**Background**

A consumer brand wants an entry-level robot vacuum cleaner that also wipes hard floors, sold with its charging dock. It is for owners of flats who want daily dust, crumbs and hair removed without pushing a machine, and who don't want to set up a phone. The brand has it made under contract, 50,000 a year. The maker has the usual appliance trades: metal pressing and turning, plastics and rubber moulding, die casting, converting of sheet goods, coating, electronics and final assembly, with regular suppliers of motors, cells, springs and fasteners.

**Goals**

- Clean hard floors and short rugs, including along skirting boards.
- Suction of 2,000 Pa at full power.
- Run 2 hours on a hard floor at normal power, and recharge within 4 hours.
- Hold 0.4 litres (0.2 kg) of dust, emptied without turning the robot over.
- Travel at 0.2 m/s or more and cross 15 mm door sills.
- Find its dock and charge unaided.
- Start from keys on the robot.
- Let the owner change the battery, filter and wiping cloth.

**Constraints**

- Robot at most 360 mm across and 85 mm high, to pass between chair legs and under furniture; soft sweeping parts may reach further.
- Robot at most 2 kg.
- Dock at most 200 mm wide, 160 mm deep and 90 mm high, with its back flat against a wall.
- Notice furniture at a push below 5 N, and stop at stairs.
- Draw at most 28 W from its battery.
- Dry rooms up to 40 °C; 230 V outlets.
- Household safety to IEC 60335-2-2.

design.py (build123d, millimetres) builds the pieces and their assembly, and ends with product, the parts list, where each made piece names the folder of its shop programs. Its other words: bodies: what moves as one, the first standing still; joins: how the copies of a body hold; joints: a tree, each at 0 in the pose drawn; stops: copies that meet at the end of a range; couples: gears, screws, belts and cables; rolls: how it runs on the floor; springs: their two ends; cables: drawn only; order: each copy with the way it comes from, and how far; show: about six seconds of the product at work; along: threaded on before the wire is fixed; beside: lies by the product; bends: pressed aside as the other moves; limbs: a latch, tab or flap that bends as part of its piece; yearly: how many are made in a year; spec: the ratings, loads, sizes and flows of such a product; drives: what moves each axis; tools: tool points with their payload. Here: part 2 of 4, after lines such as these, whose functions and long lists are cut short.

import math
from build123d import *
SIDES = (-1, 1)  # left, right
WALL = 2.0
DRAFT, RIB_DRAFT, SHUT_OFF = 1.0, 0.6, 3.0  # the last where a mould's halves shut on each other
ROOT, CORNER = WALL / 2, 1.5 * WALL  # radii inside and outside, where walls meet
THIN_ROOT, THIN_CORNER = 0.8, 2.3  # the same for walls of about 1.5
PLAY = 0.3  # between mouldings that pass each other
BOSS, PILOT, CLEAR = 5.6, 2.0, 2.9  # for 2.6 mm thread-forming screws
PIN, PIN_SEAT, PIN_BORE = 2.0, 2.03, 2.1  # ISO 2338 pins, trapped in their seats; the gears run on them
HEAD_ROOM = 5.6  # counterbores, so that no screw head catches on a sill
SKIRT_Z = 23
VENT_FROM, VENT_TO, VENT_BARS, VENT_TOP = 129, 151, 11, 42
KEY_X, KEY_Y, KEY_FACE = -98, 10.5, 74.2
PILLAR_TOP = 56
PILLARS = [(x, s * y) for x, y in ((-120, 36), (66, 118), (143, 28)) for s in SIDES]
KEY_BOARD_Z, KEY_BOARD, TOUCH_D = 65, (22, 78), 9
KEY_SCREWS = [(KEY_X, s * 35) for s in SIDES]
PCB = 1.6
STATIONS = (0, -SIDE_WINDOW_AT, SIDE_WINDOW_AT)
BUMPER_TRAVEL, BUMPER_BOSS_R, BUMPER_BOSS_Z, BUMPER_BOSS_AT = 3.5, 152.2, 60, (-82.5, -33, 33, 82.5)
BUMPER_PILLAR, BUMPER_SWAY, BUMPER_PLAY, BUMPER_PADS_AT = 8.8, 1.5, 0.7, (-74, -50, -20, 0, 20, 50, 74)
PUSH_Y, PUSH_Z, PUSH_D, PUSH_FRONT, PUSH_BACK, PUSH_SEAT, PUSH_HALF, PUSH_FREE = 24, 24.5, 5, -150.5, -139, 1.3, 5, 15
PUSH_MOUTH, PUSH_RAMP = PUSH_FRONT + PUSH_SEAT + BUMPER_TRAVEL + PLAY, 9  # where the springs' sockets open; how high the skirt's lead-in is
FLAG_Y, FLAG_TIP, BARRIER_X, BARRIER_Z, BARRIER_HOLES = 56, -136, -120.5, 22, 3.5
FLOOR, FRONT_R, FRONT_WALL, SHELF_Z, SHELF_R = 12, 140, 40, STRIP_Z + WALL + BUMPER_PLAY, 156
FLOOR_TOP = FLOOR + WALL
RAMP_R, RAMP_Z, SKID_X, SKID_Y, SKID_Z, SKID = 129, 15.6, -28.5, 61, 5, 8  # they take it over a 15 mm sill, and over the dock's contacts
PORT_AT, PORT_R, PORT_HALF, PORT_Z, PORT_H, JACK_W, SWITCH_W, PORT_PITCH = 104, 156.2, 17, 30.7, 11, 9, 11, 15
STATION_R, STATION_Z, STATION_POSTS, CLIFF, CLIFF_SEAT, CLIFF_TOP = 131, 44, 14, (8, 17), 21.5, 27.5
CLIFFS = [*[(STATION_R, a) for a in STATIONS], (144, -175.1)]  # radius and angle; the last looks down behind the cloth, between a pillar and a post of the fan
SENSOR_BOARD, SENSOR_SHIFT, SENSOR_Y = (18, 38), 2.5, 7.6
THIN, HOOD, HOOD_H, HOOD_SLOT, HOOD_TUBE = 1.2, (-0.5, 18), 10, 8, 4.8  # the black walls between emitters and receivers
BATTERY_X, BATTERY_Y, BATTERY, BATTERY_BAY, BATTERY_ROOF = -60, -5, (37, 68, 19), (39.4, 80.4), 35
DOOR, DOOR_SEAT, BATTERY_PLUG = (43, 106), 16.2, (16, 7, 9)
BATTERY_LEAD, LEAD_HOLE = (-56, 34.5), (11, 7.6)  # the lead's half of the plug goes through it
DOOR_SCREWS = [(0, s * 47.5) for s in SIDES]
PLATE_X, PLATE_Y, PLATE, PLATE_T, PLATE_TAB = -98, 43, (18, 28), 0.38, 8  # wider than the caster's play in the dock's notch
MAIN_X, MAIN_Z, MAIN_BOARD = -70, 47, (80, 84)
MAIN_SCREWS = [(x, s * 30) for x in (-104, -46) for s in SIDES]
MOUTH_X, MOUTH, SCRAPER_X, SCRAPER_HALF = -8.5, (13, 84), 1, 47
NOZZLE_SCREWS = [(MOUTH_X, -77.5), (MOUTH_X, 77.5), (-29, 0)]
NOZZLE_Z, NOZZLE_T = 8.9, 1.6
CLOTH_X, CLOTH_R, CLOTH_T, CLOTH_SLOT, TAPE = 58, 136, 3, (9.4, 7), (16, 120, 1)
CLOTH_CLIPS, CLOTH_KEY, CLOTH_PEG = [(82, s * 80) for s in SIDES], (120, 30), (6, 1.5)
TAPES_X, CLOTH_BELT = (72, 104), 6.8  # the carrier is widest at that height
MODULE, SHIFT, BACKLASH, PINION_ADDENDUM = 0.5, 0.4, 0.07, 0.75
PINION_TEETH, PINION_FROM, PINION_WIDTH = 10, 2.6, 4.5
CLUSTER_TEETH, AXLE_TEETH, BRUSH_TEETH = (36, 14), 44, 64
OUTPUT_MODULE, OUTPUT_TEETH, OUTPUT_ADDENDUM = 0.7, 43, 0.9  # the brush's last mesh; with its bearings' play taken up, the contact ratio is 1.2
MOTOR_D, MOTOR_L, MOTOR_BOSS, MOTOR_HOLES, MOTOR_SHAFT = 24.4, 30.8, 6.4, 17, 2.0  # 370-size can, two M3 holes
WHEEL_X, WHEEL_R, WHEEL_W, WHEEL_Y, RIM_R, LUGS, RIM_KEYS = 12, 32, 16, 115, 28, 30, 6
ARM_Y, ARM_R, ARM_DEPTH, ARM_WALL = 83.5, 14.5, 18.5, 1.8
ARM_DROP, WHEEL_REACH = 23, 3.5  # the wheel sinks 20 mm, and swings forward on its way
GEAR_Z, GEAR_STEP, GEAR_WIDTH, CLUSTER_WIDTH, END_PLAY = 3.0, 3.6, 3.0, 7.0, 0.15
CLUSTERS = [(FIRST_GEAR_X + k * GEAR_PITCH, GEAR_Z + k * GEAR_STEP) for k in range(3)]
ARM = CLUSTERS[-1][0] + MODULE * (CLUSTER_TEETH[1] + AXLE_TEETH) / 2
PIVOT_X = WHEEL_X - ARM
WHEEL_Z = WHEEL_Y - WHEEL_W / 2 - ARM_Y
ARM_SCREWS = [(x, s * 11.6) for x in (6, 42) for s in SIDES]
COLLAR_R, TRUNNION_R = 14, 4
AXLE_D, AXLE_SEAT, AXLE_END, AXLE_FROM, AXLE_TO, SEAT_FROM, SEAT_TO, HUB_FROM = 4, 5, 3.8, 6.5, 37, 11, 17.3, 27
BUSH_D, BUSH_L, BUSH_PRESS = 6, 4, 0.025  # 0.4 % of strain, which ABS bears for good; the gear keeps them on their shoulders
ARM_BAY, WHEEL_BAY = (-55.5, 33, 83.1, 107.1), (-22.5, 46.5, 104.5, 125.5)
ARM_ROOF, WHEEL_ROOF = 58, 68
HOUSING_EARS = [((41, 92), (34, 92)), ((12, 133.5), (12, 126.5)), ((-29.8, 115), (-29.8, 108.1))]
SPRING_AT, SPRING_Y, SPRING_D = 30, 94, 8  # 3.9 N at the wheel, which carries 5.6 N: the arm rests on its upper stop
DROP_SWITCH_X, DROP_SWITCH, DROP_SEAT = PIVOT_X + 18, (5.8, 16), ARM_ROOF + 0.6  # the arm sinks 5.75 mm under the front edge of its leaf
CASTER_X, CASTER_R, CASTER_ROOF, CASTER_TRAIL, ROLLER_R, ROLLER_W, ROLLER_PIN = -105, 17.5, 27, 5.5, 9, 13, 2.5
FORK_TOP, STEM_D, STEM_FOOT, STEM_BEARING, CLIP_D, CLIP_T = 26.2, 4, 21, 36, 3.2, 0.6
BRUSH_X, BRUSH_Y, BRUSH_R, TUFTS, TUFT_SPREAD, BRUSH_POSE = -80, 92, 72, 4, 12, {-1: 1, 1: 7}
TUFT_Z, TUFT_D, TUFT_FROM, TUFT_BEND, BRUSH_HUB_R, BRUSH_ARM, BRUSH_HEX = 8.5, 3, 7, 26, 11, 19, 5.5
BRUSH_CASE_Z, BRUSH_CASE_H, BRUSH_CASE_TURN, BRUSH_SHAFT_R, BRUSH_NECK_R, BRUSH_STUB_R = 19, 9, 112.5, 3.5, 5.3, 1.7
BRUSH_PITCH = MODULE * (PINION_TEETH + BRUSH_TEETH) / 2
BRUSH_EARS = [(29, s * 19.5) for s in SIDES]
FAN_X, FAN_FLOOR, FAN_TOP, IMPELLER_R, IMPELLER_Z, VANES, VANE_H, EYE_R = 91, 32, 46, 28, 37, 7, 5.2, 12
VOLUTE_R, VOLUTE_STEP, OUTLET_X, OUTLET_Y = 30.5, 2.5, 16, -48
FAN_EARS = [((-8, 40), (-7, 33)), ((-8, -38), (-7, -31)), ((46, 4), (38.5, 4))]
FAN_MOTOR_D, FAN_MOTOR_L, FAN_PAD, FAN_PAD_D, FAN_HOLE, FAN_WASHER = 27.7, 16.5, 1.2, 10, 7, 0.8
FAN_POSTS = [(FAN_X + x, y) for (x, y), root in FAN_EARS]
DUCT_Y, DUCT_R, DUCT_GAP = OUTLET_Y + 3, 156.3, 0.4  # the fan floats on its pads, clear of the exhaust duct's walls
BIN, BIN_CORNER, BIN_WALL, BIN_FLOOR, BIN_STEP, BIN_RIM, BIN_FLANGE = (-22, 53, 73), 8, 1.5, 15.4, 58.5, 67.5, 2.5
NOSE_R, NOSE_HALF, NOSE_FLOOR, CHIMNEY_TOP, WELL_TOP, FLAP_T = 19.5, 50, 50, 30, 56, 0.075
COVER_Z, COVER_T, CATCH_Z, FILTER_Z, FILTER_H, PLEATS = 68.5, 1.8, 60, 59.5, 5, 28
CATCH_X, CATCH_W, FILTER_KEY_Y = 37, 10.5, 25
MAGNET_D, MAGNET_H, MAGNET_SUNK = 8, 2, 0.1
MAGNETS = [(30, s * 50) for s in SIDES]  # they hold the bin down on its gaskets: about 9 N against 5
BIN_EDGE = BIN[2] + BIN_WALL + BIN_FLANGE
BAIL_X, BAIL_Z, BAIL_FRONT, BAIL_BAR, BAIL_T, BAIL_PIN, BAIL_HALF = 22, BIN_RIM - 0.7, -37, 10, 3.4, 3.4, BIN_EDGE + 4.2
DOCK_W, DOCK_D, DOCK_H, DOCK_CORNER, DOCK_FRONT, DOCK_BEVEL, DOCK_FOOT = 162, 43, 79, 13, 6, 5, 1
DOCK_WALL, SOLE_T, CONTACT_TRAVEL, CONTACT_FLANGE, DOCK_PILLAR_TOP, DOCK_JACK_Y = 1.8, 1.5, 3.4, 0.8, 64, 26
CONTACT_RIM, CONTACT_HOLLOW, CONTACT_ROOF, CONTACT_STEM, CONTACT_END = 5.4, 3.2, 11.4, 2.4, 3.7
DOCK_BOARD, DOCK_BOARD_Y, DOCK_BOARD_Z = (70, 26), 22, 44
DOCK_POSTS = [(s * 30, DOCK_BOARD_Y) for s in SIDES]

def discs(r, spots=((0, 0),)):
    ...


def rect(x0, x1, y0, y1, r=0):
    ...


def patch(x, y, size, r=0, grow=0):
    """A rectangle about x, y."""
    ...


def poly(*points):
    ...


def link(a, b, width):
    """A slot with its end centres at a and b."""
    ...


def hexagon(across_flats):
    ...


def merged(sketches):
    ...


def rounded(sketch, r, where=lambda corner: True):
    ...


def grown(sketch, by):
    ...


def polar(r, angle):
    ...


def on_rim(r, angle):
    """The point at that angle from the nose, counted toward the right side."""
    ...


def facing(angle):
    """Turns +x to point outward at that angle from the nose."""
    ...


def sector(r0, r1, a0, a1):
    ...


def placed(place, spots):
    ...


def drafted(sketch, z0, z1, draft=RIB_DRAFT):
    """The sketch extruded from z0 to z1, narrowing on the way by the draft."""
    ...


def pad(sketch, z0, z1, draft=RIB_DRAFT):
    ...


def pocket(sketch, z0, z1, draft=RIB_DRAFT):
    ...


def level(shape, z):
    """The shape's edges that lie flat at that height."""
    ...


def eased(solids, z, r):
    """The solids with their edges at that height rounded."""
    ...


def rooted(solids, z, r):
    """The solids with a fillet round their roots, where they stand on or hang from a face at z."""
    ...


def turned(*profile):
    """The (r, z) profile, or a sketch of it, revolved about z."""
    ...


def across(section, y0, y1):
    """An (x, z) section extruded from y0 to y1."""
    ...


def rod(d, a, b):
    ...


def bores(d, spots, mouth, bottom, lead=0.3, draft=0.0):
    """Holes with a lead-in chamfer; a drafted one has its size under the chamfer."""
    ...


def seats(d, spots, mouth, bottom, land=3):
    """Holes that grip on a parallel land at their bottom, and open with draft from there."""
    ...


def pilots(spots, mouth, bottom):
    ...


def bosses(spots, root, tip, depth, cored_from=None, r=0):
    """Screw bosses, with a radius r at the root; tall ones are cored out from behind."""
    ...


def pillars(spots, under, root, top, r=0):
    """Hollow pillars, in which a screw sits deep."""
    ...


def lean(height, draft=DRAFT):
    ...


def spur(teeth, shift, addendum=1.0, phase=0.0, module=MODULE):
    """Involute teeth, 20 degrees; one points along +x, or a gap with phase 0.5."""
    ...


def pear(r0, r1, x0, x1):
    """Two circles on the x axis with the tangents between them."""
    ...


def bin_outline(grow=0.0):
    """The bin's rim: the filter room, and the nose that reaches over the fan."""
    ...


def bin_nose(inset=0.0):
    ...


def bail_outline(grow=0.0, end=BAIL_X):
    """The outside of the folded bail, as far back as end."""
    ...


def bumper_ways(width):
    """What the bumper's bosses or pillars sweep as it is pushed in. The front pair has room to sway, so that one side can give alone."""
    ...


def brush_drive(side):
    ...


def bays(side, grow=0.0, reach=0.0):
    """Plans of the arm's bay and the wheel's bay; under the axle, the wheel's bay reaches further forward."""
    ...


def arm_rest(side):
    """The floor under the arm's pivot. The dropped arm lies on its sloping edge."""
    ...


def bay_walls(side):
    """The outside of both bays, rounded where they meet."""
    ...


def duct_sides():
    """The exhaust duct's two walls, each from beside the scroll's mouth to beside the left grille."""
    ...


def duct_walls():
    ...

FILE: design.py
def saddles(side):
    """The arm's two bearings, half in the chassis and half in the wheel housing."""
    at = lambda y: (PIVOT_X, side * y, WHEEL_R)
    return [rod(2 * COLLAR_R + PLAY, at(ARM_BAY[2] - 3), at(ARM_BAY[2] + 1)), rod(2 * TRUNNION_R + PLAY, at(ARM_BAY[3] - 1), at(ARM_BAY[3] + 3))]


def housing_screws(side):
    return [(x, side * y) for (x, y), root in HOUSING_EARS]


def station_posts(angle):
    return placed(facing(angle), [(STATION_R, s * STATION_POSTS) for s in SIDES])


def push_seats(reach=7):
    """Sockets deep enough to hold the bumper's springs level while they are still free."""
    r = PUSH_D / 2 + 0.15
    return [Solid.make_cone(r, r + lean(reach, RIB_DRAFT), reach, Plane((PUSH_BACK, s * PUSH_Y, PUSH_Z), z_dir=(-1, 0, 0))) for s in SIDES]


def bin_room(grow=0.0):
    return rect(BIN[0] - grow, BIN[1] + grow, -BIN[2] - grow, BIN[2] + grow, BIN_CORNER + grow)


def at_cliff_sensors(sketch):
    return merged([facing(a) * Pos(r, 0) * sketch for r, a in CLIFFS])


def nose_ramp():
    """What is cut from under the front half's edge."""
    wedge = turned((RAMP_R, FLOOR), (RAMP_R, FLOOR - 1), (FRONT_R + 2, FLOOR - 1), (FRONT_R + 2, RAMP_Z), (FRONT_R, RAMP_Z))
    return wedge & across(poly((-200, 0), (0.3, 0), (0, SHELF_Z + 1), (-200, SHELF_Z + 1)), -200, 200)


def skids(inset=0.0):
    """Two hollow ramps that lift the nozzle over a sill; with an inset, the room inside them."""
    top, sole, toe, heel = FLOOR + inset, SKID_Z + inset, SKID_X - SKID / 2, SKID_X + SKID / 2 - inset
    ramp = across(poly((toe - 22, top), (toe, sole), (heel, sole), (heel + 0.3, top)), -100, 100)
    return [ramp & blade for blade in drafted(merged([patch(0, s * SKID_Y, (200, SKID - 2 * inset)) for s in SIDES]), top, 0, 2)]


def dome(plan, root, top):
    """The outside of a well in the chassis, rounded at its root and its top."""
    return rooted(eased(drafted(plan, root, top, DRAFT), top, CORNER), root, ROOT)


def well(plan, mouth, top):
    add(eased(drafted(plan, mouth, top, DRAFT), top, ROOT), mode=Mode.SUBTRACT)


def make_chassis():
    shelf, parting, axle = SHELF_Z + WALL, SHELF_Z + 1, WHEEL_R
    brushes = [(BRUSH_X, s * BRUSH_Y) for s in SIDES]
    with BuildPart() as chassis:
        # Rear half: the black rim under the shell, with the lip that locates the shell
        add(turned((0, FLOOR), (150, FLOOR), (158.6, 17), (159.4, SKIRT_Z), (157.7, SKIRT_Z), (157.6, SKIRT_Z + 2.5), (0, SKIRT_Z + 2.5)))
        add(across(poly((-200, 0), (0.3, 0), (0, parting), (0.1, SKIRT_Z), (3, SKIRT_Z), (3, 30), (-200, 30)), -200, 200), mode=Mode.SUBTRACT)
        # Front half: a wall behind the bumper and the shelf that it slides under
        wall = poly((0, FLOOR), (FRONT_R - 0.1, FLOOR), (FRONT_R, SHELF_Z), (FRONT_R + 2, SHELF_Z), (FRONT_R + 2, shelf), (FRONT_R, shelf), (FRONT_R - 0.25, FRONT_WALL), (0, FRONT_WALL))
        front = turned(rounded(wall, ROOT, lambda v: abs(v.X - FRONT_R) < 0.01))
        add(front & drafted(rect(-200, WALL, -200, 200), FLOOR, FRONT_WALL, 0)[0])
        room = turned(rounded(poly((0, FLOOR_TOP), (149.4, FLOOR_TOP), (155.9, 17.8), (156.2, SKIRT_Z + 2.5), (156.2, 50), (0, 50)), 1.5, lambda v: v.X > 155 and v.Y < SKIRT_Z))
        add(room & drafted(rect(WALL, 200, -200, 200), FLOOR_TOP, 50, -RIB_DRAFT)[0], mode=Mode.SUBTRACT)
        nose = poly((0, FLOOR_TOP), (RAMP_R - 0.3, FLOOR_TOP), (FRONT_R - WALL, RAMP_Z + 1.45), (FRONT_R - WALL + 0.25, FRONT_WALL), (0, FRONT_WALL))
        add(turned(rounded(nose, ROOT, lambda v: v.X > RAMP_R and v.Y < shelf)), mode=Mode.SUBTRACT)
        pocket(merged([sector(FRONT_R - 6, FRONT_R + 3, s * 17, s * 59) for s in SIDES]), shelf, FRONT_WALL + 1, -3)
        shelf_plan = (discs(SHELF_R, [(BUMPER_TRAVEL, 0)]) & rect(-200, 1, -200, 200)) - discs(FRONT_R - 1) - bumper_ways(BUMPER_PILLAR)
        for s in SIDES:
            shelf_plan -= rect(-200, PUSH_MOUTH, s * PUSH_Y - PUSH_HALF - PLAY - BUMPER_SWAY, s * PUSH_Y + PUSH_HALF + PLAY + BUMPER_SWAY)
            shelf_plan -= rect(-200, FLAG_TIP + BUMPER_TRAVEL + PLAY, s * FLAG_Y - 1.1 - BUMPER_SWAY, s * FLAG_Y + 1.1 + BUMPER_SWAY)
        pad(shelf_plan, SHELF_Z, shelf, 0)
        pad(merged([rect(PUSH_MOUTH, PUSH_BACK + 1.9, s * PUSH_Y - 4.2, s * PUSH_Y + 4.2) for s in SIDES]), shelf, PUSH_Z + 4.2)
        add(push_seats(), mode=Mode.SUBTRACT)
        # The panel for socket and switch on the right
        panel = lambda grow, draft: drafted(facing(PORT_AT) * rect(PORT_R - grow, PORT_R + 2.2 + grow, -PORT_HALF, PORT_HALF), SKIRT_Z, PORT_Z + PORT_H, draft)[0]
        add(panel(0, RIB_DRAFT) & panel(2, SHUT_OFF))  # its ends lean as the shell's notch does
        pocket(facing(PORT_AT) * (patch(PORT_R + 1, -PORT_PITCH / 2, (6, JACK_W + 0.2)) + patch(PORT_R + 1, PORT_PITCH / 2, (6, SWITCH_W + 0.2))), PORT_Z, VENT_TOP, -RIB_DRAFT)
        # Caster well and brush recesses
        add(dome(discs(CASTER_R + WALL, [(CASTER_X, 0)]), FLOOR_TOP, CASTER_ROOF + WALL))
        well(discs(CASTER_R, [(CASTER_X, 0)]), FLOOR, CASTER_ROOF)
        pad(discs(4, [(CASTER_X, 0)]), FORK_TOP, CASTER_ROOF, 0)
        add(rooted(drafted(discs(4, [(CASTER_X, 0)]), CASTER_ROOF + WALL, STEM_BEARING), CASTER_ROOF + WALL, ROOT))
        bores(STEM_D + 0.15, [(CASTER_X, 0)], FORK_TOP, STEM_BEARING)
        pocket(discs(19.2, brushes), BRUSH_CASE_Z - 0.2, shelf + 1, -3)  # room for the gear cases in the front wall's sill
        add(dome(discs(BRUSH_HUB_R + 3.4, brushes), FLOOR_TOP, BRUSH_CASE_Z))
        well(discs(BRUSH_HUB_R + 1.5, brushes), FLOOR, BRUSH_CASE_Z - WALL)
        bores(2 * BRUSH_NECK_R + 0.2, brushes, BRUSH_CASE_Z, FLOOR)
        # Battery pocket and the rebate of its door
        pad(patch(BATTERY_X, 0, DOOR, 5, WALL), FLOOR_TOP, FLOOR_TOP + WALL, 0)
        add(dome(patch(BATTERY_X, 0, BATTERY_BAY, 4, WALL), FLOOR_TOP + WALL, BATTERY_ROOF + WALL))
        door_screws, pack_end = placed(Pos(BATTERY_X, 0), DOOR_SCREWS), BATTERY_Y + BATTERY[1] / 2
        pad(discs(6.2, door_screws), FLOOR_TOP, DOOR_SEAT + WALL, DRAFT)
        pad(discs(BOSS / 2, door_screws), DOOR_SEAT + WALL, DOOR_SEAT + 8.5)
        pocket(patch(BATTERY_X, 0, DOOR, 3, 0.2), FLOOR, FLOOR_TOP, 0)
        pocket(discs(4.5, door_screws), FLOOR_TOP, DOOR_SEAT, DRAFT)
        pilots(door_screws, DOOR_SEAT, DOOR_SEAT + 7)
        well(patch(BATTERY_X, 0, BATTERY_BAY, 2), FLOOR_TOP, BATTERY_ROOF)
        pad(merged([patch(BATTERY_X + s * 16, pack_end + 1.3, (8.4, 1.4)) for s in SIDES]), BATTERY_ROOF, FLOOR_TOP + 2)  # they part the pack from its plug
        pocket(patch(*BATTERY_LEAD, LEAD_HOLE, 1), BATTERY_ROOF + WALL, BATTERY_ROOF, 0)
        # Wheel bays with the lower halves of the arms' bearings
        for s in SIDES:
            add(bay_walls(s))
            pocket(merged(bays(s, 0, WHEEL_REACH)), axle, FLOOR)
            add(arm_rest(s))
            add(saddles(s), mode=Mode.SUBTRACT)
        bosses(housing_screws(-1) + housing_screws(1), FLOOR_TOP, axle + 1, 7.5, FLOOR, THIN_ROOT)
        # Bin well with its magnets, mouth, skids and the nozzle's bosses
        add(rooted(drafted(bin_room(2.1) - bin_room(-0.2), FLOOR_TOP, WELL_TOP), FLOOR_TOP, ROOT))
        pocket(rect(BIN[1] - 2, BIN[1] + 4, 8 - NOSE_HALF, NOSE_HALF - 8), NOSE_FLOOR - 2, WELL_TOP, -3)
        pad(merged([patch(x, s * 58, (6, 3)) for s in SIDES for x in (BIN[0] + 8, BIN[1] - 8)]), FLOOR_TOP, BIN_FLOOR, 0)
        pad(discs(MAGNET_D / 2 + 1.4, MAGNETS), FLOOR_TOP, BIN_FLOOR - MAGNET_SUNK, 0)
        bores(MAGNET_D + 0.1, MAGNETS, BIN_FLOOR - MAGNET_SUNK, BIN_FLOOR - MAGNET_SUNK - MAGNET_H)
        add(skids())
        add(skids(WALL), mode=Mode.SUBTRACT)
        pocket(patch(MOUTH_X, 0, MOUTH, 3), FLOOR_TOP, FLOOR, 0)
        pad(discs(BOSS / 2 + 0.2, NOZZLE_SCREWS), FLOOR_TOP, FLOOR + 8.7)
        pilots(NOZZLE_SCREWS, FLOOR, FLOOR + 7.2)
        # Cliff sensors' collars, slots for the charging plates and the cloth's clips and peg
        pad(at_cliff_sensors(rect(-7, 5.9, -12, 12, 2)), FLOOR_TOP, CLIFF_SEAT)
        pocket(at_cliff_sensors(patch(0, 0, (CLIFF[0] + 0.8, CLIFF[1] + 2))), FLOOR, CLIFF_SEAT - WALL)
        pocket(at_cliff_sensors(patch(0, 0, CLIFF, 0, 0.12)), CLIFF_SEAT, CLIFF_SEAT - WALL)
        pocket(merged([patch(PLATE_X + e * (PLATE[0] / 2 + 0.8), s * PLATE_Y, (1.1, PLATE_TAB + 0.2)) for s in SIDES for e in SIDES]), FLOOR_TOP, FLOOR, 0)
        pocket(merged([patch(*spot, CLOTH_SLOT) for spot in CLOTH_CLIPS]) + patch(*CLOTH_KEY, CLOTH_PEG, 0, 0.8), FLOOR_TOP, FLOOR, 0)
        # Posts for boards, drives, fan and light barriers; pillars for the shell; ribs
        bosses([p for a in STATIONS for p in station_posts(a)], FLOOR_TOP, STATION_Z, 7.5, FLOOR)
        bosses(MAIN_SCREWS[:2], FLOOR_TOP, MAIN_Z, 7.5, FLOOR, THIN_ROOT)
        bosses(MAIN_SCREWS[2:], BATTERY_ROOF + WALL, MAIN_Z, 10, r=THIN_ROOT)
        bosses([p for s in SIDES for p in placed(brush_drive(s), BRUSH_EARS)], FLOOR_TOP, BRUSH_CASE_Z + BRUSH_CASE_H - WALL, 12, r=THIN_ROOT)
        shoulder, tip = FAN_TOP - WALL - FAN_PAD, FAN_TOP + WALL + FAN_PAD  # the washers land on the tips, which sets the squeeze of the fan's pads
        add(rooted(drafted(discs(FAN_PAD_D / 2, FAN_POSTS), shoulder, FLOOR_TOP, -RIB_DRAFT), FLOOR_TOP, ROOT))
        bosses(FAN_POSTS, shoulder, tip, 7.8)
        pocket(discs(FAN_PAD_D / 2 - 1.6, FAN_POSTS), FLOOR, tip - 9.3)
        bosses([(BARRIER_X, s * FLAG_Y + BARRIER_HOLES) for s in SIDES], FLOOR_TOP, BARRIER_Z, 6.9)
        pegs = [(BARRIER_X, s * FLAG_Y - BARRIER_HOLES) for s in SIDES]
        pad(discs(1.7, pegs), BARRIER_Z, FLOOR_TOP, -RIB_DRAFT)
        pad(discs(1, pegs), BARRIER_Z, BARRIER_Z + 2.5, 0)
        pillars(PILLARS, FLOOR, FLOOR_TOP, PILLAR_TOP, ROOT)
        pad(merged([rect(BIN[1] + 1, 134, s * 62 - 0.6, s * 62 + 0.6) for s in SIDES] + [rect(109.4, 110.6, -100, 100)]), FLOOR_TOP, FLOOR_TOP + 3, 0)
        add(nose_ramp(), mode=Mode.SUBTRACT)
        # Grilles: the left one lets the fan's air out, the right one airs the body
        add(duct_walls())
        step = (VENT_TO - VENT_FROM) / VENT_BARS
        turns = [facing(s * (VENT_FROM + (k + 0.5) * step)) for s in SIDES for k in range(VENT_BARS)]
        pad(merged([turn * rect(156.6, 159.2, -1.7, 1.7) for turn in turns]), SKIRT_Z, VENT_TOP - PLAY)
        web = across(poly((151.6, 15), (157.5, 17.2), (157.5, VENT_TOP - 3), (155.6, VENT_TOP - 3)), -1, 1) & drafted(rect(150, 160, -0.8, 0.8), 15, VENT_TOP)[0]
        add([turn * web for turn in turns])
    return chassis.part


def make_battery_door():
    with BuildPart() as door:
        pad(patch(0, 0, DOOR, 3), 0, WALL, 0)
        ribs = merged([patch(0, BATTERY_Y + s * 18, (BATTERY[0], 1.2)) for s in SIDES])
        pad(patch(0, 0, BATTERY_BAY, 2, -PLAY) - patch(0, 0, BATTERY_BAY, 1, -1.4) + ribs, WALL, WALL + 0.5, 0)
        pad(discs(4.2, DOOR_SCREWS), WALL, DOOR_SEAT - FLOOR, DRAFT)
        pocket(discs(HEAD_ROOM / 2, DOOR_SCREWS), 0, DOOR_SEAT - FLOOR - 1.8, DRAFT)
        pocket(discs(CLEAR / 2, DOOR_SCREWS), 0, DOOR_SEAT - FLOOR, 0)
    return door.part


def make_battery_pad():
    with BuildPart() as foam:
        pad(patch(0, 0, (16, 56), 2), 0, 2, 0)
    return foam.part


def charging_plate(folded):
    """Its tabs pass through the floor and are then folded over it."""
    t, r, half, rise, fold = PLATE_T, 0.6, PLATE[0] / 2, WALL + 0.6, 2.0
    with BuildSketch() as tab:
        with BuildLine():
            FilletPolyline((half - 1, -t / 2), (half + r + t / 2, -t / 2),
                           *([(half + r + t / 2, WALL + t / 2), (half + r + t / 2 + fold + 1, WALL + t / 2)] if folded else [(half + r + t / 2, rise + fold + 0.25)]), radius=r + t / 2)
            offset(amount=t / 2, kind=Kind.INTERSECTION)
        make_face()
    with BuildPart() as plate:
        pad(patch(0, 0, PLATE, 2), -t, 0, 0)
        add([Rot(0, 0, turn) * across(tab.sketch, -PLATE_TAB / 2, PLATE_TAB / 2) for turn in (0, 180)])
    return plate.part


def make_charging_plate():
    return charging_plate(folded=True)


def make_nozzle():
    top = NOZZLE_Z + NOZZLE_T
    plan = rect(MOUTH_X - 12, SCRAPER_X + 6, -52, 52, 6) + link(NOZZLE_SCREWS[0], NOZZLE_SCREWS[1], 8) + link((MOUTH_X, 0), NOZZLE_SCREWS[2], 8)
    with BuildPart() as nozzle:
        pad(plan, NOZZLE_Z, top, 0)
        pad(patch(MOUTH_X, 0, MOUTH, 4, 1.3) + discs(4, NOZZLE_SCREWS), top, FLOOR, 0)
        pad(patch(MOUTH_X, 0, MOUTH, 6, 3.2) & rect(-100, SCRAPER_X - 0.4, -100, 100), NOZZLE_Z, NOZZLE_Z - 2.9, 12)
        pocket(patch(MOUTH_X, 0, MOUTH, 3), FLOOR, NOZZLE_Z, 0)
        pocket(patch(MOUTH_X, 0, MOUTH, 3), NOZZLE_Z, NOZZLE_Z - 3, -22)
        pocket(patch(SCRAPER_X + 1, 0, (1.7, 2 * SCRAPER_HALF + 0.4)), top, NOZZLE_Z, 0)
        pocket(discs(CLEAR / 2, NOZZLE_SCREWS), FLOOR, NOZZLE_Z, 0)
        pocket(discs(HEAD_ROOM / 2, NOZZLE_SCREWS), NOZZLE_Z, top, DRAFT)
    return nozzle.part


def make_scraper():
    top = NOZZLE_Z + NOZZLE_T
    with BuildPart() as scraper:
        pad(rect(-1.5, 4, -SCRAPER_HALF - 1.5, SCRAPER_HALF + 1.5, 1), top, FLOOR + 0.2, 0)
        pad(patch(0, 0, (1.5, 2 * SCRAPER_HALF)), top, 0, 2)
    return scraper.part


def cloth_outline(grow=0.0):
    return rounded(discs(CLOTH_R + grow) & rect(CLOTH_X - grow, 200, -104 - grow, 104 + grow), 8, lambda v: v.X < CLOTH_R - 1)


def cloth_clips(section):
    """The (x, z) section as two pairs, each back to back."""
    one_side = across(section, -10, 10) & drafted(patch(0, 0, (40, CLOTH_SLOT[1])), CLOTH_T + TAPE[2], 20, SHUT_OFF)[0]
    return [Pos(*spot) * Rot(0, 0, turn) * one_side for spot in CLOTH_CLIPS for turn in (0, 180)]


def clip_windows():
    """Openings in the carrier under the barbs of its clips."""
    face, under, crest = CLOTH_SLOT[0] / 2 - 0.1, CLOTH_T + TAPE[2], FLOOR_TOP + 0.6
    return cloth_clips(poly((face - 0.12, under), (face + 1.8, under), (face + 1.2, crest), (face + 0.6, crest), (face, FLOOR_TOP)))


def make_cloth_carrier():
    under, face = CLOTH_T + TAPE[2], CLOTH_SLOT[0] / 2 - 0.1
    clip = poly((face - 1.27, under + 1.5), (face + 0.6, under + 1.5), (face + 0.6, FLOOR_TOP + 0.6), (face - 0.3, FLOOR_TOP + 2.6), (face - 1.05, FLOOR_TOP + 2.6))
    with BuildPart() as carrier:
        add(eased(drafted(cloth_outline(), CLOTH_BELT, under, 0), under, THIN_CORNER))
        pad(cloth_outline(), CLOTH_BELT, FLOOR)
        add(eased(drafted(cloth_outline(-1.3), FLOOR, under + 1.5), under + 1.5, THIN_ROOT), mode=Mode.SUBTRACT)
        add(cloth_clips(clip))  # ramped both ways, so that a hand pulls it off
        add(clip_windows(), mode=Mode.SUBTRACT)
        pad(patch(*CLOTH_KEY, CLOTH_PEG), under + 1.5, FLOOR_TOP + 2.6)  # off the clips' line, so that it fits one way only
    return carrier.part


def make_cloth():
    with BuildPart() as cloth:
        pad(cloth_outline(2), 0, CLOTH_T, 0)
    return cloth.part


# ---------------------------------------------------------------- wheel module

def arm_outline(grow=0.0):
    return link((0, 0), (ARM, 0), 2 * (ARM_R + grow))


def make_wheel_gear_case():
    with BuildPart() as case:
        pad(arm_outline(), ARM_DEPTH, 0)
        pad(merged([patch(SPRING_AT + s * (SPRING_D / 2 + 1.2), 0, (1.3, 2 * ARM_R + 4)) for s in SIDES]), ARM_DEPTH, 5)
        add(eased(drafted(arm_outline(-ARM_WALL), ARM_DEPTH, WALL), WALL, ROOT), mode=Mode.SUBTRACT)
        pad(discs(COLLAR_R) - discs(MOTOR_D / 2 + 0.2), 0, -4, DRAFT)
        pocket(discs(MOTOR_BOSS / 2 + 0.05) + discs(1.6, [(0, s * MOTOR_HOLES / 2) for s in SIDES]), 0, WALL, 0)
        pad(discs(BOSS / 2 - 0.2, ARM_SCREWS), ARM_DEPTH, WALL, -0.5)
        pilots(ARM_SCREWS, ARM_DEPTH, 3)
        for x, z in CLUSTERS:
            pad(discs(2.3, [(x, 0)]), z - END_PLAY, WALL, -RIB_DRAFT)
            seats(PIN_SEAT, [(x, 0)], z - END_PLAY, 1, min(3, z - 1.5))
        pad(discs(4.5, [(ARM, 0)]), SEAT_FROM - END_PLAY, WALL, -RIB_DRAFT)
        bores(BUSH_D - BUSH_PRESS, [(ARM, 0)], SEAT_FROM - END_PLAY, SEAT_FROM - END_PLAY - BUSH_L)
        pocket(discs(AXLE_D / 2 + 0.4, [(ARM, 0)]), SEAT_FROM - BUSH_L, WALL)
    return case.part

def make_wheel_gear_cover():
    top, shoulder, inner = ARM_DEPTH + WALL, ARM_BAY[3] - PLAY - ARM_Y, SEAT_TO + END_PLAY
    with BuildPart() as cover:
        pad(arm_outline(), ARM_DEPTH, top, 0)
        pad(arm_outline(-ARM_WALL - 0.1) - arm_outline(-ARM_WALL - 1.1) - discs(BOSS / 2 + 0.2, ARM_SCREWS), ARM_DEPTH, ARM_DEPTH - 1, 0)
        pad(discs(TRUNNION_R + 1.2), top, shoulder, DRAFT)
        pad(discs(TRUNNION_R), shoulder, shoulder + 3, DRAFT)
        pocket(discs(TRUNNION_R - 1.6), ARM_DEPTH, shoulder + 1.5, DRAFT)
        for x, z in CLUSTERS:
            pad(discs(2.3, [(x, 0)]), z + CLUSTER_WIDTH + END_PLAY, ARM_DEPTH, -RIB_DRAFT)
            seats(PIN + 0.1, [(x, 0)], z + CLUSTER_WIDTH + END_PLAY, ARM_DEPTH + 1, 1.5)
        pad(discs(4.7, [(ARM, 0)]), inner, HUB_FROM - 0.6, DRAFT)
        seats(BUSH_D - BUSH_PRESS, [(ARM, 0)], inner, inner + 2 * BUSH_L, BUSH_L)
        pocket(discs(AXLE_D / 2 + 0.65, [(ARM, 0)]), inner, HUB_FROM, 0)
        pocket(discs(CLEAR / 2, ARM_SCREWS), ARM_DEPTH, top, 0)
    return cover.part


def make_motor_pinion():
    with BuildPart() as pinion:
        pad(spur(PINION_TEETH, SHIFT, PINION_ADDENDUM), 0, PINION_WIDTH, 0)
        bores(MOTOR_SHAFT - 0.05, [(0, 0)], PINION_WIDTH, 0, 0.2)
    return pinion.part


def make_wheel_cluster_gear():
    with BuildPart() as gear:
        pad(spur(CLUSTER_TEETH[0], -SHIFT, phase=0.5), 0, GEAR_WIDTH, 0)
        pad(spur(CLUSTER_TEETH[1], SHIFT, PINION_ADDENDUM), GEAR_WIDTH, CLUSTER_WIDTH, 0)
        pocket(discs(6.6) - discs(4.4), GEAR_WIDTH, GEAR_WIDTH - 1.2, 3)
        bores(PIN_BORE, [(0, 0)], 0, CLUSTER_WIDTH)
    return gear.part


def make_axle_gear():
    width, length = 3.5, SEAT_TO - SEAT_FROM
    with BuildPart() as gear:
        pad(spur(AXLE_TEETH, -SHIFT, phase=0.5), length - width, length, 0)
        pad(discs(4.4), length - width, 0, 0)
        pocket(discs(8.5) - discs(4.6), length - width, length - 2, 3)
        bores(AXLE_SEAT - 0.06, [(0, 0)], 0, length)
    return gear.part


def axle_profile():
    """Two journals, with knurled seats for the gear and the wheel."""
    r, seat, end = AXLE_D / 2, AXLE_SEAT / 2, AXLE_END / 2
    return [(0, AXLE_FROM), (r - 0.3, AXLE_FROM), (r, AXLE_FROM + 0.3), (r, SEAT_FROM + 0.1), (seat, SEAT_FROM + 0.5), (seat, SEAT_TO - 0.5), (r, SEAT_TO - 0.1),
            (r, HUB_FROM - 0.2), (end, HUB_FROM), (end, AXLE_TO - 0.4), (end - 0.3, AXLE_TO), (0, AXLE_TO)]


def make_axle():
    with BuildPart() as axle:
        revolve(Plane.XZ * poly(*axle_profile()), Axis.Z)
    return axle.part


def rim_keys(height, width):
    return merged([Rot(0, 0, 360 * (k + 0.5) / RIM_KEYS) * rect(RIM_R - 1.2, RIM_R + height, -width / 2, width / 2) for k in range(RIM_KEYS)])


def make_wheel_hub():
    boss, web = HUB_FROM - WHEEL_Z, WHEEL_W - WALL
    spokes = boss + 3
    with BuildPart() as hub:  # in acetal, which bears the press fit and the bushes' oil
        add(eased(drafted(discs(RIM_R), 1, WHEEL_W, DRAFT), WHEEL_W, THIN_CORNER))
        pad(rim_keys(0.9, 2.4), 1, WHEEL_W - THIN_CORNER - 0.2, DRAFT)
        pad(discs(RIM_R + 1.2), 0, 1, 0)
        pocket(discs(RIM_R - 1.7), 0, spokes, DRAFT)
        pad(discs(4), boss, spokes, -DRAFT)
        cells = discs(RIM_R - 1.7 - lean(spokes)) - discs(4 + lean(spokes - boss)) - merged([Rot(0, 0, a) * patch(0, 0, (2 * RIM_R, 1.1)) for a in (0, 60, 120)])
        add(eased([drafted(rounded(cell, 1.2), spokes, web, DRAFT)[0] for cell in cells.faces()], web, THIN_ROOT), mode=Mode.SUBTRACT)
        seats(AXLE_END - 0.05, [(0, 0)], boss, AXLE_TO - WHEEL_Z + 0.4, 7)
    return hub.part


def make_tyre():
    """Two rows of staggered lugs beside a running band."""
    middle, band, base = (1 + WHEEL_W) / 2, 1, WHEEL_R - 1.6
    lugs = lambda phase: discs(base) + (merged([Rot(0, 0, 360 * (k + phase) / LUGS) * rect(base - 1, WHEEL_R + 1, -1.8, 1.8) for k in range(LUGS)]) & discs(WHEEL_R))
    with BuildPart() as tyre:
        pad(discs(WHEEL_R), middle - band, middle + band, 0)
        pad(lugs(0), middle + band, WHEEL_W)
        pad(lugs(0.5), middle - band, 1)
        pocket(discs(RIM_R - 0.6) + rim_keys(0.7, 2.4), 1, WHEEL_W, DRAFT)
    return tyre.part


def housing_body(side, inset=0.0):
    arm, wheel = bays(side, WALL - inset)
    r = WHEEL_ROOF - WHEEL_R - 3 - inset
    arch = rect(WHEEL_BAY[0] - 3 + inset, WHEEL_BAY[1] + 3 - inset, 0, WHEEL_ROOF - inset)
    with BuildPart() as body:
        pad(wheel, WHEEL_R, WHEEL_ROOF, DRAFT)
        add(across(rounded(arch, r, lambda v: v.Y > 1), -200, 200), mode=Mode.INTERSECT)
        rims = [e for face in body.faces() if face.normal_at().Z > 0.2 for e in face.edges()]
        fillet([e for e in rims if rims.count(e) == 1], CORNER - inset)
        add(eased(drafted(arm, WHEEL_R, ARM_ROOF - inset, DRAFT), ARM_ROOF - inset, CORNER - inset))
        if not inset:
            fillet([e for e in level(body.part, ARM_ROOF) if abs(side * e.center().Y - WHEEL_BAY[2] + WALL) < 1 and e.length > ARM_R], ROOT)
        tower = drafted(discs(SPRING_D / 2 + 2.6 - inset, [(PIVOT_X + SPRING_AT, side * SPRING_Y)]), ARM_ROOF - inset, WHEEL_ROOF - inset, DRAFT)
        add(rooted(eased(tower, WHEEL_ROOF - inset, WALL + 0.4 - inset), ARM_ROOF - inset, ROOT))  # the spring's seat stays flat
    return body.part


def wheel_housing(side):
    arm_top, screws, switch = WHEEL_R + ARM_R, housing_screws(side), (DROP_SWITCH_X, side * SPRING_Y)
    with BuildPart() as housing:
        add(housing_body(side))
        flange = bays(side, WALL, WHEEL_REACH)[1] & rect(-200, WHEEL_BAY[0] - 1, -200, 200)  # it covers the front of the chassis's bay
        pad(merged([link((x, side * y), (u, side * v), BOSS + 2.6) for (x, y), (u, v) in HOUSING_EARS]) + flange, WHEEL_R, WHEEL_R + 2.8, 0)
        add(housing_body(side, WALL), mode=Mode.SUBTRACT)
        add(saddles(side), mode=Mode.SUBTRACT)
        stop = rect(WHEEL_X - 2.6, WHEEL_X - 1.2, side * (ARM_BAY[2] - 0.5), side * (ARM_Y + ARM_DEPTH + WALL))  # the arm's upper stop
        add(rooted(drafted(stop, arm_top, ARM_ROOF - WALL, -RIB_DRAFT), ARM_ROOF - WALL, THIN_ROOT))
        pad(patch(*switch, DROP_SWITCH, 1, 1.4), DROP_SEAT, DROP_SEAT - 2 * WALL, 0)
        pocket(patch(*switch, DROP_SWITCH, 0, 0.14), DROP_SEAT, DROP_SEAT - 2 * WALL)
        pocket(discs(BOSS / 2 + 0.1, screws), WHEEL_R, WHEEL_R + 1, 0)
        pocket(discs(CLEAR / 2, screws), WHEEL_R, WHEEL_R + 3, 0)
    return housing.part


def make_right_wheel_housing():
    return wheel_housing(1)


def make_left_wheel_housing():
    with BuildPart() as housing:
        add(mirror(wheel_housing(1), Plane.XZ, mode=Mode.PRIVATE))
    return housing.part


# ---------------------------------------------------------------- caster

def roller_pin_hole(y0, y1):
    return rod(ROLLER_PIN - 0.05, (CASTER_TRAIL, y0, ROLLER_R), (CASTER_TRAIL, y1, ROLLER_R))


def make_caster_fork():
    r, rim, roof = CASTER_R - 1, FLOOR + 0.5, FORK_TOP - WALL
    toe, sole = -14, 1.5
    slope = math.atan2(rim - ROLLER_R, CASTER_TRAIL - toe) + math.asin(ROLLER_R / math.hypot(rim - ROLLER_R, CASTER_TRAIL - toe))
    cheek = rounded(poly((-r, roof), (-r, rim), (toe, rim), (toe + (rim - sole) / math.tan(slope), sole), (CASTER_TRAIL + 3.2, sole), (CASTER_TRAIL + 7, roof)), 2, lambda v: v.Y < rim)
    with BuildPart() as cheeks:  # their ramps, tangent to the roller, lift it onto a sill
        pad(merged([patch(0, s * (ROLLER_W / 2 + 1.5), (40, 2.4)) for s in SIDES]) & discs(r - 0.7), roof, 0)
        add(across(cheek, -20, 20), mode=Mode.INTERSECT)
    with BuildPart() as fork:
        pad(discs(r), rim, FORK_TOP, DRAFT)
        fillet(fork.edges().group_by(Axis.Z)[-1], 2)
        pocket(discs(r - 1.4), rim, roof, DRAFT)
        add(cheeks.part)
        pad(discs(4), roof, STEM_FOOT)
        bores(STEM_D - 0.06, [(0, 0)], STEM_FOOT, FORK_TOP)
        add(roller_pin_hole(-11, 11), mode=Mode.SUBTRACT)
    return fork.part


def make_caster_roller():
    half, crown = ROLLER_W / 2, 24
    with BuildPart() as roller:
        revolve(Plane.XZ * (discs(crown, [(ROLLER_R - crown, 0)]) & rect(0, 20, -half, half)), Axis.Z)
        for s in SIDES:
            pocket(discs(ROLLER_R - 2.3) - discs(2.8), s * half, s * 0.9, 2)
        bores(ROLLER_PIN + 0.15, [(0, 0)], half, -half)
    return roller.part


def stem_profile():
    r, top = STEM_D / 2, STEM_BEARING + 2.6
    return [(0, STEM_FOOT - 1.3), (3.2, STEM_FOOT - 1.3), (3.4, STEM_FOOT - 1.1), (3.4, STEM_FOOT), (r, STEM_FOOT), (r, top - 0.4), (r - 0.4, top), (0, top)]


def make_caster_stem():
    with BuildPart() as stem:
        revolve(Plane.XZ * poly(*stem_profile()), Axis.Z)
        pocket(discs(STEM_D) - discs(CLIP_D / 2), STEM_BEARING + 0.15, STEM_BEARING + 0.2 + CLIP_T, 0)  # groove for DIN 6799
    return stem.part


# ---------------------------------------------------------------- side brushes

def brush_case_outline(grow=0.0):
    r = MODULE * (BRUSH_TEETH / 2 + 1 - SHIFT) + 2.3 + grow
    return link((0, 0), (BRUSH_PITCH, 0), 2 * r) + pear(r, MOTOR_D / 2 + 1.8 + grow, BRUSH_PITCH, 2 * BRUSH_PITCH)


def brush_ears():
    return merged([link((x, y), (x - 1.5, y * 0.75), BOSS + 1.6) for x, y in BRUSH_EARS])


def make_brush_gear_case():
    top, floor = BRUSH_CASE_H, 1.6
    with BuildPart() as case:
        add(eased(drafted(brush_case_outline(), top, 0, DRAFT), 0, THIN_CORNER))
        pad(brush_ears(), top, top - WALL, 0)
        add(eased(drafted(brush_case_outline(-1.5), top, floor, DRAFT), floor, THIN_ROOT), mode=Mode.SUBTRACT)
        pad(discs(BRUSH_NECK_R), floor + 0.45, -3, DRAFT)
        bores(2 * BRUSH_SHAFT_R + 0.2, [(0, 0)], floor + 0.45, -3, draft=RIB_DRAFT)
        pad(discs(2.4, [(BRUSH_PITCH, 0)]), -2.6, floor + 0.25, 0)
        bores(PIN_SEAT, [(BRUSH_PITCH, 0)], floor + 0.25, -1.4)
        pocket(discs(CLEAR / 2, BRUSH_EARS), top, 0, 0)
    return case.part


def make_brush_gear_lid():
    under, top, motor = BRUSH_CASE_H, BRUSH_CASE_H + WALL, 2 * BRUSH_PITCH
    with BuildPart() as lid:
        pad(brush_case_outline() + brush_ears(), under, top, 0)
        pad((brush_case_outline(-1.6) - brush_case_outline(-2.6)) - rect(BRUSH_PITCH - 7, BRUSH_PITCH + 11, -30, 30), under, under - 1.2, 0)
        pad(discs(2.8, [(0, 0), (BRUSH_PITCH, 0)]), under - 0.55, top + 1.4, DRAFT)
        bores(2 * BRUSH_STUB_R + 0.12, [(0, 0)], under - 0.55, top - 0.25)
        pocket(discs(1.2), top - 0.25, top + 0.3, 0)  # room for the gear's gate mark
        bores(PIN + 0.04, [(BRUSH_PITCH, 0)], under - 0.55, top - 0.1)
        pocket(discs(MOTOR_BOSS / 2 + 0.05, [(motor, 0)]) + discs(1.6, [(motor, s * MOTOR_HOLES / 2) for s in SIDES]) + discs(CLEAR / 2, BRUSH_EARS), under, top, 0)
    return lid.part


def make_brush_cluster_gear():
    with BuildPart() as gear:
        pad(spur(PINION_TEETH, SHIFT, OUTPUT_ADDENDUM, module=OUTPUT_MODULE), 2, 5.8, 0)
        pad(spur(BRUSH_TEETH, -SHIFT, phase=0.5), 5.8, 8.3, 0)
        pocket(discs(13.4) - discs(4.9), 5.8, 6.8, 3)
        bores(PIN_BORE, [(0, 0)], 8.3, 2)
    return gear.part


def make_brush_output_gear():
    end = TUFT_Z + 1 - BRUSH_CASE_Z
    spokes = merged([Rot(0, 0, a) * rect(0, 15, -0.6, 0.6) for a in (0, 120, 240)])
    with BuildPart() as gear:
        pad(spur(OUTPUT_TEETH, -SHIFT, phase=0.5, module=OUTPUT_MODULE), 2.2, 5.2, 0)
        pocket(discs(11.9) - discs(3.6) - spokes, 5.2, 3.8, 0)
        pad(discs(BRUSH_STUB_R), 5.2, BRUSH_CASE_H + WALL - 0.4, 0.5)
        pad(discs(BRUSH_SHAFT_R), 2.2, -4, 0.5)
        pad(hexagon(BRUSH_HEX), -4, end)
        pilots([(0, 0)], end, 3.5)
    return gear.part


def make_bristle_tuft():
    """Strands that fan out from a fused root."""
    strand = 1.2
    with BuildPart() as tuft:
        add(rod(TUFT_D, (TUFT_FROM, 0, TUFT_Z), (TUFT_BEND + 2, 0, TUFT_Z)))
        for k in range(-4, 5):
            tip = (BRUSH_R - abs(k) % 3, k * TUFT_SPREAD / 9, strand / 2)
            add(rod(strand, (TUFT_BEND, k * 0.19, TUFT_Z - 0.2 + k % 2 * 0.6), tip))
    return tuft.part


def tuft_turns():
    return [Rot(0, 0, 360 * k / TUFTS) for k in range(TUFTS)]


def make_brush_hub():
    top = BRUSH_CASE_Z - 4
    with BuildPart() as hub:
        pad(discs(BRUSH_HUB_R), TUFT_Z, TUFT_Z - 1, DRAFT)
        pad(discs(BRUSH_HUB_R), TUFT_Z, top - 0.5, DRAFT)
        pocket(discs(BRUSH_HUB_R - 1.3), top - 0.5, TUFT_Z + 1, DRAFT)
        pad(discs(5), TUFT_Z + 1, top, DRAFT)
        pad(merged([turn * rect(4.5, BRUSH_ARM, -2.6, 2.6) for turn in tuft_turns()]), TUFT_Z - 2.6, TUFT_Z + 2.6, 0)
        pad(discs(5), TUFT_Z - 1, TUFT_Z - 2.9, 0)
        pocket(hexagon(BRUSH_HEX + 0.15), top, TUFT_Z + 1)
        pocket(discs(2.9), TUFT_Z - 2.9, TUFT_Z - 0.5, 0)
        pocket(discs(CLEAR / 2), TUFT_Z - 1, top, 0)
        add([turn * rod(TUFT_D, (TUFT_FROM, 0, TUFT_Z), (TUFT_BEND, 0, TUFT_Z)) for turn in tuft_turns()], mode=Mode.SUBTRACT)
    return hub.part


def ring(outer, inner, thickness):
    with BuildPart() as washer:
        pad(discs(outer / 2) - discs(inner / 2), 0, thickness, 0)
    return washer.part


def make_felt_washer():
    return ring(13.5, 2 * BRUSH_SHAFT_R + 0.2, 1)


# ---------------------------------------------------------------- fan

def volute(grow=0.0, mouth=0.0):
    """Three quarter circles that widen clockwise from the tongue, and the outlet."""
    r, e, end = VOLUTE_R + grow, VOLUTE_STEP, OUTLET_Y - mouth
    tongue = (OUTLET_X - grow, -math.sqrt(r ** 2 - (OUTLET_X - grow) ** 2))
    front, side, rear = (-r, 0), (e, r + e), (r + 3 * e, -e)
    mid = lambda centre, radius, a: (centre[0] + polar(radius, a)[0], centre[1] + polar(radius, a)[1])
    return Sketch([Face(Wire([Edge.make_line((tongue[0], end), (rear[0], end)), Edge.make_line((rear[0], end), rear),
                              Edge.make_three_point_arc(rear, mid((e, -e), r + 2 * e, 45), side), Edge.make_three_point_arc(side, mid((e, 0), r + e, 135), front),
                              Edge.make_three_point_arc(front, (0, -r), tongue), Edge.make_line(tongue, (tongue[0], end))]))])


def fan_ears():
    return merged([link(ear, root, FAN_PAD_D + 0.6) for ear, root in FAN_EARS])


def behind_mouth():
    """The scroll ends at this block's face, on which the halves of its mould shut."""
    return drafted(rect(-100, 100, OUTLET_Y, 100), FAN_TOP, FAN_FLOOR, SHUT_OFF)[0]


def make_fan_scroll():
    floor, screws = FAN_FLOOR + WALL, [ear for ear, root in FAN_EARS]
    with BuildPart() as scroll:
        pad(rounded(volute(1.7), ROOT, lambda v: 0 < v.X < OUTLET_X and OUTLET_Y + 1 < v.Y < 0), FAN_TOP, FAN_FLOOR)
        fillet([e for e in level(scroll.part, FAN_FLOOR) if e.center().Y > OUTLET_Y + 1], CORNER)
        add(behind_mouth(), mode=Mode.INTERSECT)
        pad(fan_ears(), FAN_TOP, FAN_TOP - WALL, 0)
        add(eased(drafted(volute(0, 3), FAN_TOP, floor), floor, ROOT), mode=Mode.SUBTRACT)
        pocket(discs(MOTOR_BOSS / 2 + 0.05) + discs(1.6, [(0, s * MOTOR_HOLES / 2) for s in SIDES]), FAN_FLOOR, floor, 0)
        pocket(discs(FAN_HOLE / 2, screws), FAN_TOP, FAN_TOP - WALL, 0)
    return scroll.part


def make_scroll_cover():
    top = FAN_TOP + WALL
    grille = merged([Rot(0, 0, a) * patch(0, 0, (2 * EYE_R + 2, 1.1)) for a in (0, 60, 120)]) + discs(2.4)
    left, right = duct_sides()
    duct_roof = Pos(-FAN_X, 0) * grown(poly(*left, on_rim(200, -(VENT_FROM + VENT_TO) / 2), *right[::-1]) & discs(DUCT_R), THIN / 2)
    with BuildPart() as cover:
        pad(volute(1.7) + fan_ears() + duct_roof, FAN_TOP, top, 0)
        pad(volute(-0.15) - volute(-1.2, 3), FAN_TOP, FAN_TOP - 1.2, 0)
        pocket(discs(EYE_R) - grille + discs(FAN_HOLE / 2, [ear for ear, root in FAN_EARS]), FAN_TOP, top, 0)
    return cover.part


def make_impeller():
    """Seven vanes, swept back from its clockwise turning."""
    plate, centre, bend = 1.3, (-3, 19.5), 24.4
    vane = (discs(bend + 0.6, [centre]) - discs(bend - 0.6, [centre])) & (discs(IMPELLER_R - 0.2) - discs(EYE_R + 1.2)) & rect(0, 40, -40, 40)
    with BuildPart() as impeller:
        pad(discs(IMPELLER_R), 0, plate, 0)
        pad(merged([Rot(0, 0, 360 * k / VANES) * vane for k in range(VANES)]), plate, plate + VANE_H, DRAFT)
        add(turned((0, -2), (2.6, -2), (2.8, 0), (3.4, plate), (2.4, 4.6), (1.6, 5.6), (0, 5.6)))
        bores(MOTOR_SHAFT - 0.025, [(0, 0)], -2, 4.4)
    return impeller.part


def make_impeller_shroud():
    with BuildPart() as shroud:
        pad(discs(IMPELLER_R), 0, 1.1, 0)
        pad(discs(EYE_R + 1.2), 1.1, 1.9, 0)
        pad(discs(EYE_R + 1.2), 0, -0.8, 0)  # centres it between the vanes
        pocket(discs(EYE_R), -0.8, 1.9, 0)
    return shroud.part


def make_fan_gasket():
    return ring(2 * NOSE_R - 2, 2 * EYE_R + 1, 3)


def make_fan_pad():
    return ring(FAN_PAD_D + 2, BOSS + 0.2, 1.5)


# ---------------------------------------------------------------- bin

def make_inlet_gasket():
    with BuildPart() as gasket:
        pad(patch(0, 0, MOUTH, 6, 3.5) - patch(0, 0, MOUTH, 3), 0, 2, 0)
    return gasket.part


def bin_body(inset=0.0):
    floor, nose_floor, r = BIN_FLOOR + inset, NOSE_FLOOR + inset, THIN_CORNER - inset
    with BuildPart() as body:
        add(eased(drafted(bin_room(-inset), BIN_STEP, floor, DRAFT), floor, r))
        if inset:  # a wall parts the clean air in the nose from the dust
            plan = rounded(bin_nose(inset + 0.15) & rect(BIN[1] - 1 + inset, 200, -200, 200), WALL + r, lambda v: v.X < BIN[1] + 1)
            add(eased(drafted(plan, BIN_STEP, nose_floor), nose_floor, r))
        else:
            add(eased(drafted(bin_nose(0.15), BIN_STEP, nose_floor), nose_floor, r))
            fillet([e for e in body.edges() if BIN[1] - 1 < e.center().X < BIN[1] and abs(e.center().Y) < NOSE_HALF and NOSE_FLOOR - 1 < e.center().Z < BIN_STEP - 0.5], THIN_ROOT)
        pad(bin_outline(-inset), BIN_RIM, BIN_STEP - BIN_WALL + inset)
    return body.part


def make_bin():
    floor, edge = BIN_FLOOR + BIN_WALL, BIN_EDGE
    with BuildPart() as box:
        add(bin_body())
        pad(bin_outline(BIN_FLANGE), BIN_RIM, BIN_RIM - BIN_WALL, 0)
        pad(merged([rect(BAIL_X - 5, CATCH_X + 8, s * (edge - 1.2), s * edge) for s in SIDES]), BIN_RIM - BIN_WALL, CATCH_Z)
        add([rod(BAIL_PIN, (BAIL_X, s * (edge - PLAY), BAIL_Z), (BAIL_X, s * BAIL_HALF, BAIL_Z)) for s in SIDES])
        add(bin_body(BIN_WALL), mode=Mode.SUBTRACT)
        pad(rect(BIN[1] + 0.5, BIN[1] + 8, -FILTER_KEY_Y - 0.7, -FILTER_KEY_Y + 0.7), NOSE_FLOOR + BIN_WALL, BIN_RIM - BIN_WALL)  # an upturned filter's tab lands on it
        add(rooted(drafted(patch(MOUTH_X - 0.6, 0, (MOUTH[0] + 1.2, MOUTH[1]), 4.4, 1.4), floor, CHIMNEY_TOP), floor, THIN_ROOT))
        pocket(patch(MOUTH_X, 0, MOUTH, 3), BIN_FLOOR, CHIMNEY_TOP)
        pocket(discs(EYE_R + 0.5, [(FAN_X, 0)]), NOSE_FLOOR, NOSE_FLOOR + BIN_WALL, 0)
        pad(discs(MAGNET_D / 2 + 1.4, MAGNETS), floor, floor + MAGNET_H, DRAFT)
        bores(MAGNET_D + 0.1, MAGNETS, BIN_FLOOR, BIN_FLOOR + MAGNET_SUNK + MAGNET_H)
    return box.part


def bail_bores(reach=1):
    return [rod(BAIL_PIN + 0.25, (BAIL_X, s * BIN_EDGE, BAIL_Z), (BAIL_X, s * (BAIL_HALF + reach), BAIL_Z)) for s in SIDES]


def make_bin_bail():
    """The handle. Its open eyes snap down over the bin's pivots; lifted, they bear with their closed sides."""
    inner, throat, foot = BIN_EDGE + 0.7, BAIL_PIN / 2 - PLAY, BAIL_Z - BAIL_T - 0.2
    eyes = merged([rect(BAIL_X - 5, BAIL_X + 5, s * (BIN_EDGE + PLAY), s * BAIL_HALF) for s in SIDES])
    eye = discs(BAIL_Z - foot, [(BAIL_X, BAIL_Z)]) - poly((BAIL_X - throat, BAIL_Z - 1), (BAIL_X - throat - 0.5, foot), (BAIL_X + throat + 0.5, foot), (BAIL_X + throat, BAIL_Z - 1))
    with BuildPart() as bail:
        pad(eyes, BAIL_Z, BAIL_Z + BAIL_T, DRAFT)
        pad(eyes, BAIL_Z, foot, DRAFT)
        add(across(eye, -100, 100), mode=Mode.INTERSECT)
        pad(bail_outline() - rect(BAIL_FRONT + BAIL_BAR, 100, -inner, inner, 12), BAIL_Z, BAIL_Z + BAIL_T, DRAFT)
        add(bail_bores(), mode=Mode.SUBTRACT)
    return bail.part


def make_bin_flap():
    with BuildPart() as flap:
        pad(patch(-0.6, 0, (MOUTH[0] + 1.2, MOUTH[1]), 2, 1.2), 0, FLAP_T, 0)
    return flap.part


def make_filter_frame():
    with BuildPart() as frame:
        pad(bin_room(-0.25), 0, FILTER_H)
        pad(rect(BIN[1] - 1, BIN[1] + 6, FILTER_KEY_Y - 5, FILTER_KEY_Y + 5), 0, 1.2, 0)  # a tab that lets it into the bin one way only
        pocket(bin_room(-1.6), 1.2, FILTER_H, -RIB_DRAFT)
        pocket(bin_room(-4) - merged([patch(0, y, (200, 2)) for y in (-35, 0, 35)]), 1.2, 0, 0)
    return frame.part


def make_filter_gasket():
    with BuildPart() as gasket:
        pad(bin_room(-0.3) - bin_room(-3.8), 0, 1.5, 0)
    return gasket.part


def make_cover_gasket():
    with BuildPart() as gasket:
        pad(bin_outline(BIN_FLANGE - 0.4) - bin_outline(-BIN_WALL + 0.2), 0, 1.5, 0)
    return gasket.part


def catch_windows():
    """Over the barbs, and just as wide as the hooks."""
    top, foot = COVER_Z + COVER_T, CATCH_Z - 0.05
    between = drafted(patch(CATCH_X, 0, (2 * CATCH_W, 2 * BIN_EDGE + 0.7)), top, foot)[0]
    return [between & window for window in drafted(merged([patch(CATCH_X, s * (BIN_EDGE + 0.8), (CATCH_W, 4)) for s in SIDES]), top, foot, SHUT_OFF)]


def make_bin_cover():
    top, edge, foot = COVER_Z + COVER_T, BIN_EDGE, CATCH_Z - 0.05
    hook = poly((edge - 0.6, top), (edge + 1.6, top), (edge + 1.45, foot - 1.8), (edge + 0.4, foot - 1.8), (edge - 0.6, foot - 0.4))
    with BuildPart() as hooks:
        extrude(Plane.YZ.offset(CATCH_X) * hook, 6, both=True)
        add(drafted(patch(CATCH_X, edge, (CATCH_W, 10)), top, foot - 2, SHUT_OFF), mode=Mode.INTERSECT)
        mirror(about=Plane.XZ)
    with BuildPart() as cover:
        pad(bin_outline(BIN_FLANGE) + patch(CATCH_X, 0, (16, 2 * edge + 3.2), 1), COVER_Z, top, 0)
        add(hooks.part)
        add(catch_windows(), mode=Mode.SUBTRACT)
        # Ribs that locate it, hold the filter down on all sides and stiffen the nose
        ribs = (bin_room(-0.2) - bin_room(-1.4)) & rect(-100, BIN[1] - 3, -100, 100)
        pad(ribs + merged([rect(BIN[0] + 1, FAN_X + 13, s * 9 - 0.6, s * 9 + 0.6) for s in SIDES]), COVER_Z, FILTER_Z + FILTER_H)
    return cover.part


# ---------------------------------------------------------------- springs and boards

def coil(outer, wire, length):
    with BuildPart() as spring:
        pad(discs(outer / 2) - discs(outer / 2 - wire), 0, length, 0)
    return spring.part


# outside diameter, wire, fitted length, free length, active coils
COILS = {"suspension": (SPRING_D, 0.6, WHEEL_ROOF - WALL - WHEEL_R - ARM_R, 37, 8.5), "bumper": (PUSH_D, 0.35, PUSH_BACK - PUSH_FRONT, PUSH_FREE, 6),
         "touch": (TOUCH_D, 0.45, KEY_FACE - 1.6 - KEY_BOARD_Z - PCB, 8, 3), "contact": (5.8, 0.35, CONTACT_ROOF - DOCK_FOOT - SOLE_T, 12, 5)}


def make_suspension_spring():
    return coil(*COILS["suspension"][:3])


def make_bumper_spring():
    return coil(*COILS["bumper"][:3])


def make_touch_spring():
    return coil(*COILS["touch"][:3])


def make_contact_spring():
    return coil(*COILS["contact"][:3])


def board(size, holes):
    with BuildPart() as bare:
        pad(patch(0, 0, size, 2) - discs(CLEAR / 2, holes), 0, PCB, 0)
    return bare.part


BOARD_HOLES = {"main": [(x - MAIN_X, y) for x, y in MAIN_SCREWS], "key": [(0, y) for x, y in KEY_SCREWS],
               "sensor": [(-SENSOR_SHIFT, s * STATION_POSTS) for s in SIDES], "dock": [(x, 0) for x, y in DOCK_POSTS]}


def make_main_board():
    return board(MAIN_BOARD, BOARD_HOLES["main"])


def make_key_board():
    return board(KEY_BOARD, BOARD_HOLES["key"])


def make_sensor_board():
    return board(SENSOR_BOARD, BOARD_HOLES["sensor"])


def make_dock_board():
    return board(DOCK_BOARD, BOARD_HOLES["dock"])


def hood_channels():
    tubes = [rect(HOOD[0] - 2, HOOD[1] + 2, y - width / 2, y + width / 2) for y, width in ((-SENSOR_Y, HOOD_TUBE), (0, HOOD_SLOT), (SENSOR_Y, HOOD_TUBE))]
    return drafted(merged(tubes), 0, HOOD_H - THIN)


def hood_ends():
    """The hood ends at this block's faces, on which the halves of its mould shut."""
    return drafted(rect(*HOOD, -50, 50), 0, HOOD_H, SHUT_OFF)[0]


def make_sensor_hood():
    """Stands on a sensor board. It keeps the window's reflection from the wall sensor, and narrows the dock receiver's view to 17 degrees a side."""
    half, holes = SENSOR_Y + HOOD_TUBE / 2 + THIN, BOARD_HOLES["sensor"]
    with BuildPart() as hood:
        pad(rect(*HOOD, -half, half), 0, HOOD_H)
        add(hood_ends(), mode=Mode.INTERSECT)
        pad(merged([discs(3.1, [(x, y)]) + rect(x, 2.8, math.copysign(half - 0.8, y), y * 0.95) for x, y in holes]), 0, THIN, 0)
        add(hood_channels(), mode=Mode.SUBTRACT)
        pocket(discs(CLEAR / 2, holes), 0, THIN, 0)
    return hood.part


# ---------------------------------------------------------------- bought parts

def motor_can(d, length):
    """Front face at z = 0, with a centring boss and two M3 holes."""
    with BuildPart() as can:
        pad(discs(d / 2), 0, -length, 0)
        chamfer(can.edges().filter_by(GeomType.CIRCLE), 0.6)
        pad(discs(MOTOR_BOSS / 2), 0, WALL, 0)
        pocket(discs(1.5, [(0, s * MOTOR_HOLES / 2) for s in SIDES]), 0, -3.5, 0)
        pocket(discs(d / 2 - 3.4), -4.5, 2.5 - length, 0)
        pocket(discs(MOTOR_SHAFT / 2 + 0.03), WALL, -length, 0)
    return can.part
